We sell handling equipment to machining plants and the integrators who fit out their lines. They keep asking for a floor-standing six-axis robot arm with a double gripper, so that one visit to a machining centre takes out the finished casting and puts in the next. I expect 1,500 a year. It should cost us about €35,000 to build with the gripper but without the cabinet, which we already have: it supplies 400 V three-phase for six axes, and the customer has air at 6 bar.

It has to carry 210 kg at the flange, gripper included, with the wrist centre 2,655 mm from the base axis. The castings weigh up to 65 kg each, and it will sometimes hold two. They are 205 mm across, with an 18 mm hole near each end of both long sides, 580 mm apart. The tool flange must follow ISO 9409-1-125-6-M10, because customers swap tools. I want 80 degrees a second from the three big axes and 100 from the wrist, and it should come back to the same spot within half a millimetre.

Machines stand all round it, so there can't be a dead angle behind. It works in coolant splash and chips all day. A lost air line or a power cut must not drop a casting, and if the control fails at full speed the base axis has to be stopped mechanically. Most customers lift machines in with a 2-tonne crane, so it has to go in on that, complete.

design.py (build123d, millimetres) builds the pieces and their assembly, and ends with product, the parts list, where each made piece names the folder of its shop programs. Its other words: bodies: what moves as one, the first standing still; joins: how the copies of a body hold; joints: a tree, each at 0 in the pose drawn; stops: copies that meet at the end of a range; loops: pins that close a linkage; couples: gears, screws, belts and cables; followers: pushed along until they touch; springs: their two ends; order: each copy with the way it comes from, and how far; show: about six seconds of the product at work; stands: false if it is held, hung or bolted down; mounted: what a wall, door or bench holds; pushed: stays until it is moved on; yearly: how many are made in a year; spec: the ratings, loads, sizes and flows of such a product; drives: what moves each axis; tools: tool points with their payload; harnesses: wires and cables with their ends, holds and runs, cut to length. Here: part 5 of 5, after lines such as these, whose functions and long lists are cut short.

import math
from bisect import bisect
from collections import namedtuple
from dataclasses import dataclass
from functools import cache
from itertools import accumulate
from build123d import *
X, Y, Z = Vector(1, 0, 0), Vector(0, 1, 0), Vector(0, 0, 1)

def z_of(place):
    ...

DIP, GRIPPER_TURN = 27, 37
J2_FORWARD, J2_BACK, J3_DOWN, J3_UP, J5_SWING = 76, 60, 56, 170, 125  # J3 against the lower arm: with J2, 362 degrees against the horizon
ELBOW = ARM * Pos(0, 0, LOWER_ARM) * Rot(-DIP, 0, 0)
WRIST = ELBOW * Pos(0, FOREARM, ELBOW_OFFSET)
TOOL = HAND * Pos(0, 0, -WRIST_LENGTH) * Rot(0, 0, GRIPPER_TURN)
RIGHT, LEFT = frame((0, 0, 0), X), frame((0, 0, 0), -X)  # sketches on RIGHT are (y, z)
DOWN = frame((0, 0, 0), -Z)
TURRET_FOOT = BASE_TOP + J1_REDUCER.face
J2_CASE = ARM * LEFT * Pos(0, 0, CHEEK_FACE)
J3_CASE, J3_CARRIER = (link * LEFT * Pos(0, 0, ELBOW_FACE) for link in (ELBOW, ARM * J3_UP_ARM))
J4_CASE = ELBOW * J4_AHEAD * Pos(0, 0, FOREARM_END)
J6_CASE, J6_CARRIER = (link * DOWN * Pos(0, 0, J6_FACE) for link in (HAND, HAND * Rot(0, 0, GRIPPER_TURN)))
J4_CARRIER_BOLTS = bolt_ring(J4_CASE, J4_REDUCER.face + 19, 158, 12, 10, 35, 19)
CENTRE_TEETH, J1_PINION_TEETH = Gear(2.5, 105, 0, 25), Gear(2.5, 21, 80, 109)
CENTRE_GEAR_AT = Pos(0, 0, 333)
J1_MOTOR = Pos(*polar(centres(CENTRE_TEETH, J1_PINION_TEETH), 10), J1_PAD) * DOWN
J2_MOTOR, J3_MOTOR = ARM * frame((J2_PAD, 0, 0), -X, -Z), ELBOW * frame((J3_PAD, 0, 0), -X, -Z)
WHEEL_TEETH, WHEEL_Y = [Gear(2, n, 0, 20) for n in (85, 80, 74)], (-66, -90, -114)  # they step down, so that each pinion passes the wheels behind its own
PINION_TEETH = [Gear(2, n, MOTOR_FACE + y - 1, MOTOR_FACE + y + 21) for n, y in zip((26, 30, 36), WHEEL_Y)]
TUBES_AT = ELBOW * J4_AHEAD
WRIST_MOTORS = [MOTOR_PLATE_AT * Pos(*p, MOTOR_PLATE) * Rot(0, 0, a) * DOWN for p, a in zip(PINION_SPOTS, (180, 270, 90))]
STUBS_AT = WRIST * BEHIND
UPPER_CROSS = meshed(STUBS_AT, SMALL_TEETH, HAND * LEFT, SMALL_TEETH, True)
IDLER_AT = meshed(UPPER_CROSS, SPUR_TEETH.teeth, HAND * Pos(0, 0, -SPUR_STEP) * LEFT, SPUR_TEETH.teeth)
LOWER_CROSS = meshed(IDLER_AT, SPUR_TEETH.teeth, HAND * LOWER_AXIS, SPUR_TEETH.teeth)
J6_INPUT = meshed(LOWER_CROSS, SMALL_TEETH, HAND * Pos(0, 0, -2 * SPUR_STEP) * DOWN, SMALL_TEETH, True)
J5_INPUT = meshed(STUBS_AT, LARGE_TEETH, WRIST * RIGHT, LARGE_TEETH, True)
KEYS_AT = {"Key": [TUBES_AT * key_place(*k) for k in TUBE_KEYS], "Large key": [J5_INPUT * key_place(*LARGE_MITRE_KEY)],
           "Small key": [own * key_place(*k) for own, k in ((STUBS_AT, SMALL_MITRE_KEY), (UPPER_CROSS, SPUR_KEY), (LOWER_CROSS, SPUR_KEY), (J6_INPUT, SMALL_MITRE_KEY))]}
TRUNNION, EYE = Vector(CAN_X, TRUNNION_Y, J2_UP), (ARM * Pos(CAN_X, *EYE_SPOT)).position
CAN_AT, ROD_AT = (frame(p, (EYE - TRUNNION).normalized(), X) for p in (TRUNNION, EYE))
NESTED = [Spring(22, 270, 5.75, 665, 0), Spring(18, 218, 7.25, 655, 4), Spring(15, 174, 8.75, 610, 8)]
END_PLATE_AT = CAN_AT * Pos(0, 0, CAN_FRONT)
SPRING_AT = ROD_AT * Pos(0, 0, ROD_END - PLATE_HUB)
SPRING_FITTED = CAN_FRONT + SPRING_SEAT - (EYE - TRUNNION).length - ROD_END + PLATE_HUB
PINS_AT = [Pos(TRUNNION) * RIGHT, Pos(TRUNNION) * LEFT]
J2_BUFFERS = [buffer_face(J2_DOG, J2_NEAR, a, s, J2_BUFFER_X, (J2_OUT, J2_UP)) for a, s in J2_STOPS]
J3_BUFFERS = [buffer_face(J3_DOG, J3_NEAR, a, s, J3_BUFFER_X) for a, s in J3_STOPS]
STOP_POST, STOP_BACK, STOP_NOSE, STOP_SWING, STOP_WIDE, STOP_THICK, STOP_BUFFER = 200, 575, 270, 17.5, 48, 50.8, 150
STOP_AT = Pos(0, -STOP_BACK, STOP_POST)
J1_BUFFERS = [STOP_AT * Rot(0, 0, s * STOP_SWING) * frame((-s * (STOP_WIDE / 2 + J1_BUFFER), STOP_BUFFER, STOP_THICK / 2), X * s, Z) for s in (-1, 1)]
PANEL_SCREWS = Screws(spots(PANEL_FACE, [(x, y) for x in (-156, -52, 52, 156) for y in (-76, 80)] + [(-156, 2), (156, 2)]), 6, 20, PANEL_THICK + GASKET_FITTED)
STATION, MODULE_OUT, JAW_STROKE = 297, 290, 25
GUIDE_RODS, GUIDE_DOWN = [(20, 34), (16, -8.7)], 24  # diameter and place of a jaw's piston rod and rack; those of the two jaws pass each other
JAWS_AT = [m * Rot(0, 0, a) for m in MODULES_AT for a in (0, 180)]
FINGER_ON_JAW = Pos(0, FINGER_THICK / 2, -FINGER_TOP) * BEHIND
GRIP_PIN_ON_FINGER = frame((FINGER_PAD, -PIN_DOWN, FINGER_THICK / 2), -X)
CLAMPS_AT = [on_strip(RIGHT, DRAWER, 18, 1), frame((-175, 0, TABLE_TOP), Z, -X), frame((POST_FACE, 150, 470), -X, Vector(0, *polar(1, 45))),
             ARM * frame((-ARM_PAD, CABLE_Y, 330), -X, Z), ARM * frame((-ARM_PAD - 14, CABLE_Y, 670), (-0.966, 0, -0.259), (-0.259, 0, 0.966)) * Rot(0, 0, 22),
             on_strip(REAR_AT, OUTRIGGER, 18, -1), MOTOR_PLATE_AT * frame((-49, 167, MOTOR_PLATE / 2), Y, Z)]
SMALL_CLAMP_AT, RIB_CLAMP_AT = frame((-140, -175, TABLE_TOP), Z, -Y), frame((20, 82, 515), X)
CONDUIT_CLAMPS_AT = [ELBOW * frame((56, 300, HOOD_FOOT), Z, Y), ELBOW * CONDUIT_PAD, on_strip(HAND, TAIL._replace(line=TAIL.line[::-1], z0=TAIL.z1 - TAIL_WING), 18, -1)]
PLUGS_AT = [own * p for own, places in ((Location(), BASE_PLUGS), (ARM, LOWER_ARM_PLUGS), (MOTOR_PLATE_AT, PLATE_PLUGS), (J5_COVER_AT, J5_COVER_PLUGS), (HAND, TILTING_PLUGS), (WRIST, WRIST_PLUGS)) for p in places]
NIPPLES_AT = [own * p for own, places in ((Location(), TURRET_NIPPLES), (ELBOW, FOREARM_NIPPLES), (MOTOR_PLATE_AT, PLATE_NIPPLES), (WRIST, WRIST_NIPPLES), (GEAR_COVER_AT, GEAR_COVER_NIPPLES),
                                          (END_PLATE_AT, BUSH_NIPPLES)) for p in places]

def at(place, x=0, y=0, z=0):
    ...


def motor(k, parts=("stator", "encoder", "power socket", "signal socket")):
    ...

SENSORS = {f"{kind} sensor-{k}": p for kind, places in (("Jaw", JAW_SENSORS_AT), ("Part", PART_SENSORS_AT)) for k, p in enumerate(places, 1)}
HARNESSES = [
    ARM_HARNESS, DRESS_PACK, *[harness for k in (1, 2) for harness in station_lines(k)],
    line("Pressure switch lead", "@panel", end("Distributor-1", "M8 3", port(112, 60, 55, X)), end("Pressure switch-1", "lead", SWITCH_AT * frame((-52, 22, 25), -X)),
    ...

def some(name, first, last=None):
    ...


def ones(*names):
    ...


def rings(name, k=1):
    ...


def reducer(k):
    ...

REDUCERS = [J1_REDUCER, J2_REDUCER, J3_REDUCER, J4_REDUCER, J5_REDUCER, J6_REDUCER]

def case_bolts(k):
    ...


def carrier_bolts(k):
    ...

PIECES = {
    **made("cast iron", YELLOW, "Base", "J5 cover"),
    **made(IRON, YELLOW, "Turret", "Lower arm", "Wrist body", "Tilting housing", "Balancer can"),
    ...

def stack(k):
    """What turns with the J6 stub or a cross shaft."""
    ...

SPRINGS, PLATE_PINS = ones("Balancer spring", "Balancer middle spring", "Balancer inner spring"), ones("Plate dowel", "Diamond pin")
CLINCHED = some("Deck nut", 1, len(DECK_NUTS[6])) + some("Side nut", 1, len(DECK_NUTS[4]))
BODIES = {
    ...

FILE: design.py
    "hand": [*ones("Tilting housing", "J5 reducer case", "J5 O-ring", "J5 cover", "J6 reducer case", "J6 O-ring", "Gear cover", "Idler pin", "Cross sleeve seal", "Lower cross sleeve"), *case_bolts(5), *case_bolts(6),
             *ones("Conduit bracket", "Feed-through stator"), *some("Conduit bracket screw", 1, 3), "Conduit clamp-3", *some("Clamp screw", 19, 20),
             *some("Gear cover screw", 1, 5), *some("Cross sleeve screw", 1, 2), *some("Mitre bearing outer", 5, 6), *some("Wrist bearing inner", 1, 2), *some("Idler shim", 1, 2), "Grease nipple-7", *some("Grease plug", 5, 6)],
    "flange": [*ones("Tool flange", "Flange cap", "J6 face seal", "J6 reducer carrier", "Feed-through rotor", "Tool dowel", "Gripper beam"), *carrier_bolts(6), *some("Tool screw", 1, 6), *some("Cross plate", 1, 2),
               *some("Cross plate screw", 1, 8), *some("Gripper module", 1, 4), *some("Module screw", 1, 16), *some("Valve block", 1, 2), *some("Valve screw", 1, 4),
               *some("Jaw sensor", 1, 4), *some("Part sensor", 1, 2), *some("Sensor screw", 1, 12)],
    "balancer": [*ones("Balancer can", "Balancer end plate", "Guide bush", "Rod wiper", "Balancer cap"), "Grease nipple-8", *SPRINGS, *some("End plate screw", 1, 12), *some("Bush screw", 1, 4), *some("Cap screw", 1, 2), *some("Trunnion bush", 1, 2)],  # the springs also move with the rod
    "balancer rod": ones("Balancer rod", "Rod eye", "Rod pin", "Eye bush", "Spring plate", "Rod nut"),
    "centre gear": [*ones("Centre gear", "J1 reducer input"), *some("Centre gear screw", 1, 6), *some("Centre bearing outer", 1, 2)],
    "J1 rotor": ones("Main motor rotor", "J1 pinion", "Draw bolt"),
    **{f"J{k} rotor": [*motor(k, ["rotor"]), f"J{k} reducer input-1", f"Draw bolt-{k}"] for k in (2, 3)},
    **{f"J{k} rotor": [*motor(k, ["rotor"]), f"J{k} pinion-1", f"Pinion bolt-{k - 3}"] for k in (4, 5, 6)},
    "J4 shaft": ones("J4 drive shaft", "J4 gear", "J4 reducer input", "J4 shaft bearing inner", "Front tube bearing inner", "J5 shaft bearing outer", "J5 shaft seal", "Key"),
    "J5 shaft": [*ones("J5 drive shaft", "J5 gear", "J5 stub shaft", "J5 shaft bearing inner", "Stub shim", "Stub bearing inner", "Preload shim", "Rear stub bearing inner", "Stub nut", "J6 shaft seal", "Stub bush",
                       "Circlip shim", "Stub circlip"), *some("Mitre bearing outer", 1, 2), "Key-2"],
    "J6 shaft": [*ones("J6 drive shaft", "J6 gear", "J6 stub shaft", "J6 shaft bearing inner", "Thrust bearing", "Tube plug", "Small mitre gear"), "Key-3", *stack(1)],
    "J5 input": ones("J5 reducer input", "Large mitre gear", "Large key", "Large mitre shim", "Large mitre nut"),
    "upper cross shaft": ["Cross shaft-1", "Cross shaft spacer-1", "Wrist spur gear-1", *stack(2)],
    "idler": ["Idler gear-1", *some("Wrist bearing outer", 1, 2)],
    "lower cross shaft": ["Cross shaft-2", "Cross shaft spacer-2", "Wrist spur gear-2", *stack(3)],
    "J6 input": ["J6 reducer input-1", "Small mitre gear-2", "Small key-4", "Shaft shim-7", "Shaft nut-4"],
    **{f"jaw {k}": [f"Gripper jaw-{k}", f"Jaw plate-{k}", f"Finger-{k}", f"Grip pin-{k}", *some("Jaw plate screw", 2 * k - 1, 2 * k), *some("Finger screw", 2 * k - 1, 2 * k)] for k in range(1, 9)},
}

KEYED = {"Key": ones("J4 drive shaft", "J5 drive shaft", "J6 drive shaft"), "Large key": ["J5 reducer input-1"], "Small key": ["J6 stub shaft-1", *some("Cross shaft", 1, 2), "J6 reducer input-1"]}
PRESSED = {
    "Cable pipe-1": ["Base-1", *some("Pipe grommet", 1, 2)], "J1 reducer input-1": ["Centre bearing outer-1"], "Centre gear-1": ["Centre bearing outer-2"],
    "Turret-1": ["Pipe seal-1"],
    "Base-1": ["Stop pivot-1"], "Guide bush-1": ["Rod wiper-1"], "Balancer can-1": some("Trunnion bush", 1, 2), "Rod eye-1": ones("Eye bush", "Rod pin"), "Equipment deck-1": CLINCHED, "Tool flange-1": ["Flange cap-1"],
    "Forearm-1": [*ones("J4 shaft bearing outer", "J4 shaft seal", "Bearing plate"), *PLATE_PINS], "Motor plate-1": ["J6 shaft bearing outer-1"], "J4 gear-1": ones("J5 shaft bearing outer", "J5 shaft seal"),
    "J4 drive shaft-1": ones("J4 gear", "J4 shaft bearing inner", "Front tube bearing inner"), "J5 drive shaft-1": ones("J5 gear", "J5 shaft bearing inner", "J6 shaft seal"), "J6 drive shaft-1": ones("J6 gear", "J6 shaft bearing inner", "Tube plug"),
    "Bearing plate-1": ones("Front tube bearing outer", "Front tube seal"),
    "J5 stub shaft-1": [*ones("Stub bearing inner", "Rear stub bearing inner", "Stub bush"), *some("Mitre bearing outer", 1, 2)], "J6 stub shaft-1": ["Small mitre gear-1", *some("Mitre bearing inner", 1, 2)],
    "Stub sleeve-1": ones("Stub bearing outer", "Rear stub bearing outer", "J5 stub seal"), "Upper cross sleeve-1": some("Mitre bearing outer", 3, 4), "Lower cross sleeve-1": some("Mitre bearing outer", 5, 6),
    "Wrist body-1": ["Upper cross sleeve-1"], "Tilting housing-1": ones("Idler pin", "Cross sleeve seal"),
    **{f"Cross shaft-{k}": [f"Wrist spur gear-{k}", *some("Mitre bearing inner", 2 * k + 1, 2 * k + 2)] for k in (1, 2)},
    "Idler pin-1": some("Wrist bearing inner", 1, 2), "Idler gear-1": some("Wrist bearing outer", 1, 2),
    "J5 reducer input-1": ["Large mitre gear-1"], "J6 reducer input-1": ["Small mitre gear-2"], "Gripper beam-1": ["Tool dowel-1"],
    **{f"J{j} buffer-{k}": [f"J{j} crush tube-{k}"] for j in (1, 2) for k in (1, 2)},
    **{f"Finger-{k}": [f"Grip pin-{k}"] for k in range(1, 9)}, **{f"{key}-{k}": [shaft] for key, shafts in KEYED.items() for k, shaft in enumerate(shafts, 1)},
}
WELDED = {  # TIG, ground flush before painting
    "J1 cover wall-1": ["J1 cover top-1", *some("Cover tab", 1, 3)], "J2 cover wall-1": ["J2 cover end-1", *some("Cover tab", 4, 6)], "J3 cover wall-1": ["J3 cover end-1", *some("Cover tab", 7, 10)],
    "Elbow cover roof-1": ones("Elbow cover pan", "Elbow cover back"), "Elbow cover pan-1": ["Elbow cover back-1"],
    "Hood left side-1": ["Hood roof-1", *some("Cover tab", 11, 12)], "Hood right side-1": ["Hood roof-1", "Cover tab-13"],
}


def hinge(name, on, place, moves=None, **more):
    return {"name": name, "type": "hinge", "on": on, "moves": moves or name, "at": place.position, "axis": z_of(place), **more}


def geared(follows, drive, ratio, *between, **more):
    return {"follows": follows, "drive": drive, "ratio": ratio, "between": list(between), **more}


def reduced(k, follows, way=1, output="carrier"):
    """The reducer's input, from the part that its joint moves."""
    return geared(follows, f"J{k}", way * REDUCERS[k - 1].ratio, f"J{k} reducer input-1", f"J{k} reducer {output}-1", unit=True)


def put(names, way=None, travel=60, **more):
    step = {"put": [names] if isinstance(names, str) else names, **more}
    return step if way is None else {**step, "from": way, "travel": travel}


def group(name, *steps):
    return {"group": name, "steps": list(steps)}


def put_key(name, k, out=None):
    up = z_of(KEYS_AT[name][k - 1])
    return put(f"{name}-{k}", up, 8) if out is None else put(f"{name}-{k}", path=[up * (3.5 if name == "Key" else 4.5), out])


def put_stops(j, places):
    return [put(f"J{j} {part}-{k}", z_of(p), travel) for k, p in enumerate(places, 1) for part, travel in (("buffer", 20), ("crush tube", 78))]


def put_motor(k, way, *fitted):
    bolts = some("Main motor bolt", 4 * k - 3, 4 * k) if k < 4 else some("Wrist motor bolt", 4 * k - 15, 4 * k - 12)
    return [group(f"J{k} motor", put([*motor(k), *motor(k, ["rotor"])]), put(f"Motor O-ring-{k}", -way, 70), *fitted), put(f"@J{k} motor", way, 330), put(bolts, way, 330)]


def put_drive(k):
    """J2 or J3: the reducer from the left, then the motor with its input gear from the right."""
    return [group(f"J{k} reducer", put(reducer(k)[:2]), put(f"J{k} O-ring-1", X, 70)), put(f"@J{k} reducer", -X, 110), put(case_bolts(k), -X, 70),
            *put_motor(k, X, put(f"J{k} reducer input-1", -X), put(f"Draw bolt-{k}", -X, 80))]


def cross_shaft(k):
    return group(f"cross shaft {k}", put(f"Cross shaft-{k}"), put(f"Shaft shim-{2 * k + 1}", -X, 80), put(rings("Mitre bearing", 2 * k + 1), -X, 80))


def put_spur(k):
    """What follows once a cross shaft is through its sleeve."""
    return [put(f"Cross shaft spacer-{k}", -X), put(rings("Mitre bearing", 2 * k + 2), -X), put(f"Shaft shim-{2 * k + 2}", -X), put_key("Small key", k + 1, X * -40),
            put(f"Wrist spur gear-{k}", -X), put(f"Shaft nut-{k + 1}", -X)]


def put_sideways(names, bolts, axis):
    """Bolts that are brought in from the side, then along their holes."""
    return [put(n, path=[z_of(p) * (bolts.length + 3), (p.position - axis.position).project_to_plane(Plane((0, 0, 0), z_dir=z_of(axis))) * 3]) for n, p in zip(names, bolts.places)]


def put_clamp(name, k, place, travel=60):
    return [put(name, z_of(place), travel), put(some("Clamp screw", 2 * k - 1, 2 * k), z_of(place), travel)]


def put_sensor(k):
    name, place = list(SENSORS.items())[k - 1]
    return [put(name, z_of(place)), put(some("Sensor screw", 2 * k - 1, 2 * k), z_of(place))]


def put_module(k):
    return [group(f"module {k}", put([f"Gripper module-{k}", *some("Gripper jaw", 2 * k - 1, 2 * k)]), *put_sensor(k)), put(f"@module {k}", -Z), put(some("Module screw", 4 * k - 3, 4 * k), Z)]


def put_finger(k):
    pin = put(f"Grip pin-{k}", z_of(JAWS_AT[k - 1] * FINGER_ON_JAW * GRIP_PIN_ON_FINGER), 30)
    return [put(f"Jaw plate-{k}", -Z), put(some("Jaw plate screw", 2 * k - 1, 2 * k), -Z),
            group(f"finger {k}", put(f"Finger-{k}"), pin), put(f"@finger {k}", -Z), put(some("Finger screw", 2 * k - 1, 2 * k), -Z)]


def put_cover(k, end, tabs, way):
    return [group(f"J{k} cover", put(f"J{k} cover wall-1"), put(f"J{k} cover {end}-1", way, 20), put(some("Cover tab", *tabs), -way, 20)),
            put(f"@J{k} cover", way, 360), put(some("Cover screw", *tabs), way, 30)]


FORE, ROD_WAY = z_of(TUBES_AT), z_of(ROD_AT)
J5_DOWN = 90 - DIP  # from the zero mark, where the flange looks ahead
WHEEL_RATIOS = [w.teeth / p.teeth for w, p in zip(WHEEL_TEETH, PINION_TEETH)]

ORDER = [  # clamps and earth screws stand where they are first put in; they are tightened after the harness
    put("Base-1"), put(some("Eyebolt", 1, 4), Z), *put_stops(1, J1_BUFFERS), put("J1 stop lever-1", Z), put("Stop pivot-1", Z, 100), put("J1 face seal-1", Z),
    group("turret", put(reducer(1)), put("J1 O-ring-1", Z), put(rings("Centre bearing", 1), Z),
          group("centre gear", put("Centre gear-1"), put(rings("Centre bearing", 2), -Z)), put("@centre gear", Z), put(some("Centre gear screw", 1, 6), Z),
          group("sealed turret", put("Turret-1"), put("Pipe seal-1", -Z, 110)), put("@sealed turret", Z, 110), put(case_bolts(1), -Z, 80)),
    put("@turret", Z, 220), put(carrier_bolts(1), -Z, 70), put("Cable pipe-1", -Z, 390), put("Pipe grommet-1", path=[Z * 14, X * -150]), put("Pipe grommet-2", -Z, 200),
    *put_clamp("Turret cable clamp-1", 11, SMALL_CLAMP_AT), *put_clamp("Rib cable clamp-1", 12, RIB_CLAMP_AT),
    *put_clamp("Arm cable clamp-1", 2, CLAMPS_AT[1]),
    *put_motor(1, Z, put("J1 pinion-1", -Z), put("Draw bolt-1", -Z, 80)),
    *put_drive(2),
    group("lower arm", put("Lower arm-1"), put(ones("J2 face seal", "J3 face seal"), X), put("Earth washer-2", -X), put("Earth screw-2", -X)), put("@lower arm", path=[X * -45, Z * 600]), put(carrier_bolts(2), -X, 180),
    group("balancer",  # built in a press, which holds the springs until the nut is on
          put("Balancer end plate-1"), put("Guide bush-1", ROD_WAY, 110), put(some("Bush screw", 1, 4), ROD_WAY), put("Rod wiper-1", ROD_WAY),
          group("rod", put("Rod eye-1"), put("Eye bush-1", X), put("Balancer rod-1", -ROD_WAY), put("Rod pin-1", X)), put("@rod", ROD_WAY, 520),
          put(SPRINGS, -ROD_WAY, 500), put("Spring plate-1", -ROD_WAY, 80), put("Rod nut-1", -ROD_WAY),
          put("Balancer can-1", -ROD_WAY, 520), put(some("End plate screw", 1, 12), ROD_WAY), put("Trunnion bush-1", X), put("Trunnion bush-2", -X)),
    put("@balancer", -ROD_WAY, 600), put("Trunnion pin-1", X, 70), put("Trunnion pin-2", -X, 70), put(some("Trunnion screw", 1, 4), X), put(some("Trunnion screw", 5, 8), -X),
    put("Eye pin-1", -X, 130), put(some("Eye pin screw", 1, 2), -X), put("Balancer cap-1", -ROD_WAY), put(some("Cap screw", 1, 2), -ROD_WAY),
    group("forearm", put("Forearm-1"), *put_drive(3)),
    put("@forearm", X, 80), put(carrier_bolts(3), -X, 160),
    # The two outer tubes go in from the front, and are backed up there while their bearings and wheels are pressed on from behind
    put(rings("J4 shaft bearing"), -FORE, 130), put("J4 shaft seal-1", -FORE, 110), put("J4 drive shaft-1", FORE, 1050), put_key("Key", 1, FORE * -100), put("J4 gear-1", -FORE, 110),
    put(rings("Front tube bearing"), FORE, 80), put("Bearing plate-1", FORE, 80), put("Front tube seal-1", FORE), put(rings("J5 shaft bearing"), -FORE, 90), put("J5 shaft seal-1", -FORE, 80),
    put("J5 drive shaft-1", FORE, 1100), put_key("Key", 2, FORE * -70), put("J5 gear-1", -FORE, 80), put("J6 shaft seal-1", -FORE),
    group("J6 shaft",  # built up in the bench press, where the tube stands on its nose; the bearing ends flush with the tube, which then goes in greased
          put("J6 drive shaft-1"), put("Thrust bearing-1", -FORE), put_key("Key", 3), put("J6 gear-1", -FORE), put(rings("J6 shaft bearing"), -FORE), put("Tube plug-1", -FORE)),
    put("@J6 shaft", -FORE, 1000),
    put(PLATE_PINS, -FORE), put("Motor plate-1", -FORE), put(some("Motor plate screw", 1, 6), -FORE),
    group("J4 reducer", put(reducer(4)), put("J4 O-ring-1", -FORE, 80)), put("@J4 reducer", FORE, 80), put(case_bolts(4), FORE, 80),

    group("wrist",
          put("Wrist body-1"),
          group("tilting housing", put("Tilting housing-1"), put("Idler pin-1", -X),
                group("lower sleeve", put("Lower cross sleeve-1"), cross_shaft(2), put("@cross shaft 2", X, 80), *put_spur(2)), put("@lower sleeve", -X, 100), put(some("Cross sleeve screw", 1, 2), -X)),
          put("@tilting housing", -Z, 230), put("Upper cross sleeve-1", X, 220), cross_shaft(1), put("@cross shaft 1", X, 250), put("Cross sleeve seal-1", -X),
          *put_spur(1),  # both ends of the shaft lie open, so bearing and gear are pressed against its other end
          group("stubs", put("J5 stub shaft-1"), put("Stub shim-1", -FORE, 360), put(rings("Stub bearing"), -FORE, 360), put("Stub bush-1", -FORE), put("Stub sleeve-1", -FORE, 360),
                put("Preload shim-1", -FORE, 250), put(rings("Rear stub bearing"), -FORE, 250), put("Stub nut-1", -FORE, 240), put("J5 stub seal-1", -FORE, 220),
                group("J6 stub", put("J6 stub shaft-1"), put("Shaft shim-2", FORE, 80), put(rings("Mitre bearing", 2), FORE, 80), put(rings("Mitre bearing", 1), FORE), put("Shaft shim-1", FORE), put_key("Small key", 1)),
                put("@J6 stub", FORE, 460), put("Circlip shim-1", FORE), put("Stub circlip-1", FORE), put("Small mitre gear-1", FORE), put("Shaft nut-1", FORE)),
          put("@stubs", -FORE, 240), put(some("Stub sleeve screw", 1, 6), -FORE),
          group("idler", put("Idler gear-1"), put(rings("Wrist bearing", 1), X), put("Idler shim-1", -X), put(rings("Wrist bearing", 2), -X)), put("@idler", -X), put("Idler shim-2", -X),
          put("Gear cover-1", -X), put(some("Gear cover screw", 1, 5), -X), put("J5 face seal-1", X, 100),
          group("J5 reducer", put(reducer(5)), put("J5 O-ring-1", X), put("Large mitre shim-1", -X), put_key("Large key", 1, X * -45), put("Large mitre gear-1", -X), put("Large mitre nut-1", -X)),
          put("@J5 reducer", X, 130), put(carrier_bolts(5), X, 130), put("J5 cover-1", X), put(case_bolts(5), X, 80), put("Neck plug-1", z_of(WRIST), 20),
          group("J6 reducer", put(reducer(6)), put("J6 O-ring-1", Z), put("Shaft shim-7", Z), put_key("Small key", 4, Z * 40), put("Small mitre gear-2", Z), put("Shaft nut-4", Z)), put("@J6 reducer", -Z, 70),
          put(case_bolts(6), -Z), group("flange", put("Tool flange-1"), put("Flange cap-1", -Z), put("J6 face seal-1", Z)), put("@flange", -Z), put(carrier_bolts(6), -Z),
          put("J4 face seal-1", -FORE, 240)),
    put("@wrist", FORE, 260), *put_sideways(carrier_bolts(4), J4_CARRIER_BOLTS, J4_CASE),
    *[put(f"Grease nipple-{k + 1}", z_of(p), 20) for k, p in enumerate(NIPPLES_AT)], *[put(f"Grease plug-{k + 1}", z_of(p), 20) for k, p in enumerate(PLUGS_AT)],
    *[s for k in (4, 5, 6) for s in put_motor(k, -FORE, put(f"J{k} pinion-1", FORE), put(f"Pinion bolt-{k - 3}", FORE, 80))],
    put(some("Cover post", 1, 3), -FORE, 250),
    *put_stops(2, J2_BUFFERS), *[put(f"Stop buffer-{k}", z_of(ELBOW * p), 20) for k, p in enumerate(J3_BUFFERS, 1)],
    group("deck", put("Equipment deck-1"), put(CLINCHED[:7], -z_of(ELBOW)), put(CLINCHED[7:], -X)),
    put("@deck", path=[X * 4, z_of(ELBOW) * 250]), put(some("Deck screw", 1, 4), z_of(ELBOW)), put(some("Cover screw", 27, 28), X), put("Elbow cable bracket-1", z_of(ELBOW)), put(some("Bracket screw", 1, 2), z_of(ELBOW)),
    put("Distributor-1", z_of(ELBOW)), put(some("Clamp screw", 25, 26), z_of(ELBOW), 100), put(ones("Pressure switch", "Regulator"), X), put(some("Side screw", 1, 4), X),
    group("gripper", put("Gripper beam-1"), put("Tool dowel-1", Z), put(some("Cross plate", 1, 2), Z), put(some("Cross plate screw", 1, 8), Z),
          *[s for k in range(1, 5) for s in put_module(k)], *[s for k in range(1, 9) for s in put_finger(k)], *put_sensor(5), *put_sensor(6),
          put(some("Valve block", 1, 2), Z), put(some("Valve screw", 1, 4), Z, 80), put(ones("Feed-through rotor", "Feed-through stator"), Z)),
    put("@gripper", -Z), put(some("Tool screw", 1, 6), -Z, 100), put("Conduit bracket-1", path=[X * -16, Z * 90, X * -80]), put(some("Conduit bracket screw", 1, 3), -X),
    *[s for k in range(2, 7) for s in put_clamp(f"Arm cable clamp-{k}", k + 1, CLAMPS_AT[k])],
    *[s for k in range(1, 4) for s in put_clamp(f"Conduit clamp-{k}", k + 7, CONDUIT_CLAMPS_AT[k - 1])],
    group("panel", put("Connector panel-1"), put(ones("Power inlet", "Signal inlet", "Air inlet", "Battery box"), -Y), put("Air inlet nut-1", Y), put(some("Inlet screw", 1, 12), -Y, 80),
          put("Earth washer-3", Y), put("Earth screw-3", Y), put("Panel gasket-1", Y), put("Panel bracket-1", Y), put(some("Panel bracket screw", 1, 2), -Y), *put_clamp("Base cable clamp-1", 1, CLAMPS_AT[0])),
    put("Earth washer-1", -Y), put("Earth screw-1", -Y), put("@panel", -Y, 220), put(some("Panel screw", 1, len(PANEL_SCREWS.places)), -Y), put(some("Backup cell", 1, 4), -Y, 70), put("Battery lid-1", -Y), put(some("Inlet screw", 13, 14), -Y),
    put("Cable guard-1", X), put(some("Cover screw", 17, 18), X), put("Cable duct-1", -X), put(some("Cover screw", 19, 22), -X), put("Bottom cover-1", -Z), put(some("Cover screw", 23, 26), -Z),
    *put_cover(2, "end", (4, 6), X), *put_cover(1, "top", (1, 3), Z), *put_cover(3, "end", (7, 10), X),
    group("elbow cover", put("Elbow cover back-1"), put("Elbow cover roof-1", FORE), put("Elbow cover pan-1", -z_of(ELBOW))), put("@elbow cover", -FORE, 270), put(some("Cover screw", 14, 16), -FORE),
    put("Cover spacer-1", FORE, 30), put("Cover spacer-2", path=[FORE * 16, z_of(ELBOW) * 25, X * 60]), put("Cover side screw-1", -X, 30), put("Cover side screw-2", X, 30),
    group("hood", put("Hood roof-1"), put("Hood left side-1", -X), put("Hood right side-1", X), put(some("Cover tab", 11, 13), -z_of(ELBOW))),
    put("@hood", z_of(ELBOW), 120), put(some("Cover screw", 11, 13), z_of(ELBOW), 30),
]

product = {
    "name": "Six-axis industrial robot arm, 210 kg, with double gripper",
    "yearly": 1500,
    "pieces": PIECES,
    "bodies": BODIES,
    "joins": [[a, b, how] for how, table in (("press", PRESSED), ("weld", WELDED), ("snap", {"Stub circlip-1": ["J5 stub shaft-1"]}), ("glue", {"Cable pipe-1": some("Centre bearing inner", 1, 2)})) for a, others in table.items() for b in others],
    "joints": [
        hinge("J1", "base", Pos(0, 0, TURRET_FOOT), "turret", range=[-180, 180]),
        hinge("J2", "turret", J2_CASE, "lower arm", range=[-J2_BACK, J2_FORWARD]),
        hinge("J3", "lower arm", J3_CASE * DOWN, "forearm", range=[DIP - J3_DOWN, DIP + J3_UP]),  # the controller narrows it near the ends of J2
        hinge("J4", "forearm", J4_CASE, "wrist", range=[-360, 360]),
        hinge("J5", "wrist", WRIST * RIGHT, "hand", range=[J5_DOWN - J5_SWING, J5_DOWN + J5_SWING]),
        hinge("J6", "hand", J6_CASE, "flange", range=[GRIPPER_TURN - 360, GRIPPER_TURN + 360]),
        hinge("J1 stop", "base", STOP_AT * Pos(0, 0, 10), range=[-STOP_SWING, STOP_SWING]),
        hinge("balancer", "turret", PINS_AT[0]),
        {"name": "balancer rod", "type": "slide", "on": "balancer", "moves": "balancer rod", "at": END_PLATE_AT.position, "axis": ROD_WAY, "range": [-3, 206]},
        hinge("centre gear", "turret", CENTRE_GEAR_AT), hinge("J1 rotor", "turret", J1_MOTOR), hinge("J2 rotor", "turret", J2_MOTOR), hinge("J3 rotor", "forearm", J3_MOTOR),
        *[hinge(f"J{k} rotor", "forearm", m) for k, m in enumerate(WRIST_MOTORS, 4)],
        hinge("J4 shaft", "forearm", TUBES_AT), hinge("J5 shaft", "wrist", STUBS_AT), hinge("J6 shaft", "wrist", STUBS_AT), hinge("J5 input", "wrist", J5_INPUT),
        hinge("upper cross shaft", "wrist", UPPER_CROSS), hinge("idler", "hand", IDLER_AT), hinge("lower cross shaft", "hand", LOWER_CROSS), hinge("J6 input", "hand", J6_INPUT),
        *[{"name": f"jaw {k}", "type": "slide", "on": "flange", "moves": f"jaw {k}", "at": at(j, JAW_STROKE / 2, GUIDE_RODS[0][1], -GUIDE_DOWN), "axis": z_of(j * LEFT), "range": [0, JAW_STROKE]} for k, j in enumerate(JAWS_AT, 1)],
    ],
    # The dogs of J1, J2 and J3 meet their stops a degree past the controller's ranges, so they are not among these
    "stops": [{"joint": f"jaw {k}", "at": at, "between": [f"Gripper jaw-{k}", f"Gripper module-{(k + 1) // 2}"]} for k in (1, 3, 5, 7) for at in (0, JAW_STROKE)]
             + [{"joint": "J1 stop", "at": at, "between": ["J1 stop lever-1", f"J1 buffer-{k}"]} for k, at in ((1, -STOP_SWING), (2, STOP_SWING))],
    "followers": [{"joint": "J1 stop", "between": ones("J1 stop lever", "Turret"), "pushed": True}],
    "loops": [{"between": ["balancer rod", "lower arm"], "at": EYE, "axis": X}],
    "springs": [{"copy": name, "from": ["balancer", at(SPRING_AT, z=SPRING_FITTED - s.step)], "to": ["balancer rod", at(SPRING_AT, z=s.step)]} for name, s in zip(SPRINGS, NESTED)],
    "couples": [  # the wrist trains are differential: the J5 motor also turns with J4, and the J6 motor with J4 and J5; each follows its own joint only
        reduced(1, "centre gear", -1), geared("J1 rotor", "centre gear", CENTRE_TEETH.teeth / J1_PINION_TEETH.teeth, "J1 pinion-1", "Centre gear-1"),
        reduced(2, "J2 rotor"), reduced(3, "J3 rotor"),
        reduced(4, "J4 shaft"), geared("J4 rotor", "J4 shaft", -WHEEL_RATIOS[0], "J4 pinion-1", "J4 gear-1"),
        reduced(5, "J5 input", -1, "case"), geared("J5 shaft", "J5 input", -1, "J5 stub shaft-1", "Large mitre gear-1"), geared("J5 rotor", "J5 shaft", WHEEL_RATIOS[1], "J5 pinion-1", "J5 gear-1"),
        reduced(6, "J6 input"), geared("lower cross shaft", "J6 input", -1, "Cross shaft-2", "Small mitre gear-2"),
        geared("idler", "lower cross shaft", -1, "Idler gear-1", "Wrist spur gear-2"), geared("upper cross shaft", "idler", -1, "Wrist spur gear-1", "Idler gear-1"),
        geared("J6 shaft", "upper cross shaft", -1, "Small mitre gear-1", "Cross shaft-1"), geared("J6 rotor", "J6 shaft", WHEEL_RATIOS[2], "J6 pinion-1", "J6 gear-1"),
        *[geared(f"jaw {k + 1}", f"jaw {k}", 1, f"Gripper jaw-{k + 1}", f"Gripper jaw-{k}", unit=True) for k in (1, 3, 5, 7)],
    ],
    "drives": [
        *[{"joint": f"J{k}", "by": motor(k, ("stator", "rotor")), "rated": rated, "peak": peak, "speed": speed, "brake": True, **more}
          for k, rated, peak, speed, more in ((1, 3900, 9800, 95, {}), (2, 6900, 13400, 90, {}), (3, 5900, 11000, 95, {}),
                                              (4, 1400, 3400, 120, {}), (5, 1400, 3400, 120, {"with": "J4"}), (6, 950, 2400, 190, {"with": "J5"}))],
        *[{"joint": f"jaw {k}", "by": [f"Gripper module-{(k + 1) // 2}", f"Gripper jaw-{k}"], "rated": 1600, "peak": 1850, "speed": 80} for k in (1, 3, 5, 7)],
    ],
    "tools": [{"on": "Tool flange-1", "at": TOOL.position, "payload_kg": 210}],  # the gripper's 55 kg are part of this load, which leaves 155 kg for workpieces
    "harnesses": HARNESSES,
    "order": ORDER,
    "show": [
        {"move": {"J1": -35, "J2": 32, "J3": 32, "J6": -90}, "seconds": 1.2},
        {"move": {"jaw 1": JAW_STROKE, "jaw 3": JAW_STROKE}, "seconds": 0.4},
        {"move": {"J1": 0, "J2": -38, "J3": -8, "J5": -30}, "seconds": 1.3},
        {"move": {"J1": 35, "J2": -10, "J3": 20, "J4": 45}, "seconds": 0.8},
        {"move": {"J1": 70, "J2": 25, "J3": 25, "J4": 0, "J5": 0}, "seconds": 0.9},
        {"move": {"jaw 1": 0, "jaw 3": 0, "jaw 5": JAW_STROKE, "jaw 7": JAW_STROKE}, "seconds": 0.4},
        {"move": {"J1": 0, "J2": 0, "J3": 0, "J6": 0, "jaw 5": 0, "jaw 7": 0}, "seconds": 1.4},
    ],
    "stands": False,
    "mounted": ["Base-1"],
    "spec": {"grams": 1470000, "volts": 400, "mates": [["Tool flange-1", "PCD 125"]]},
}
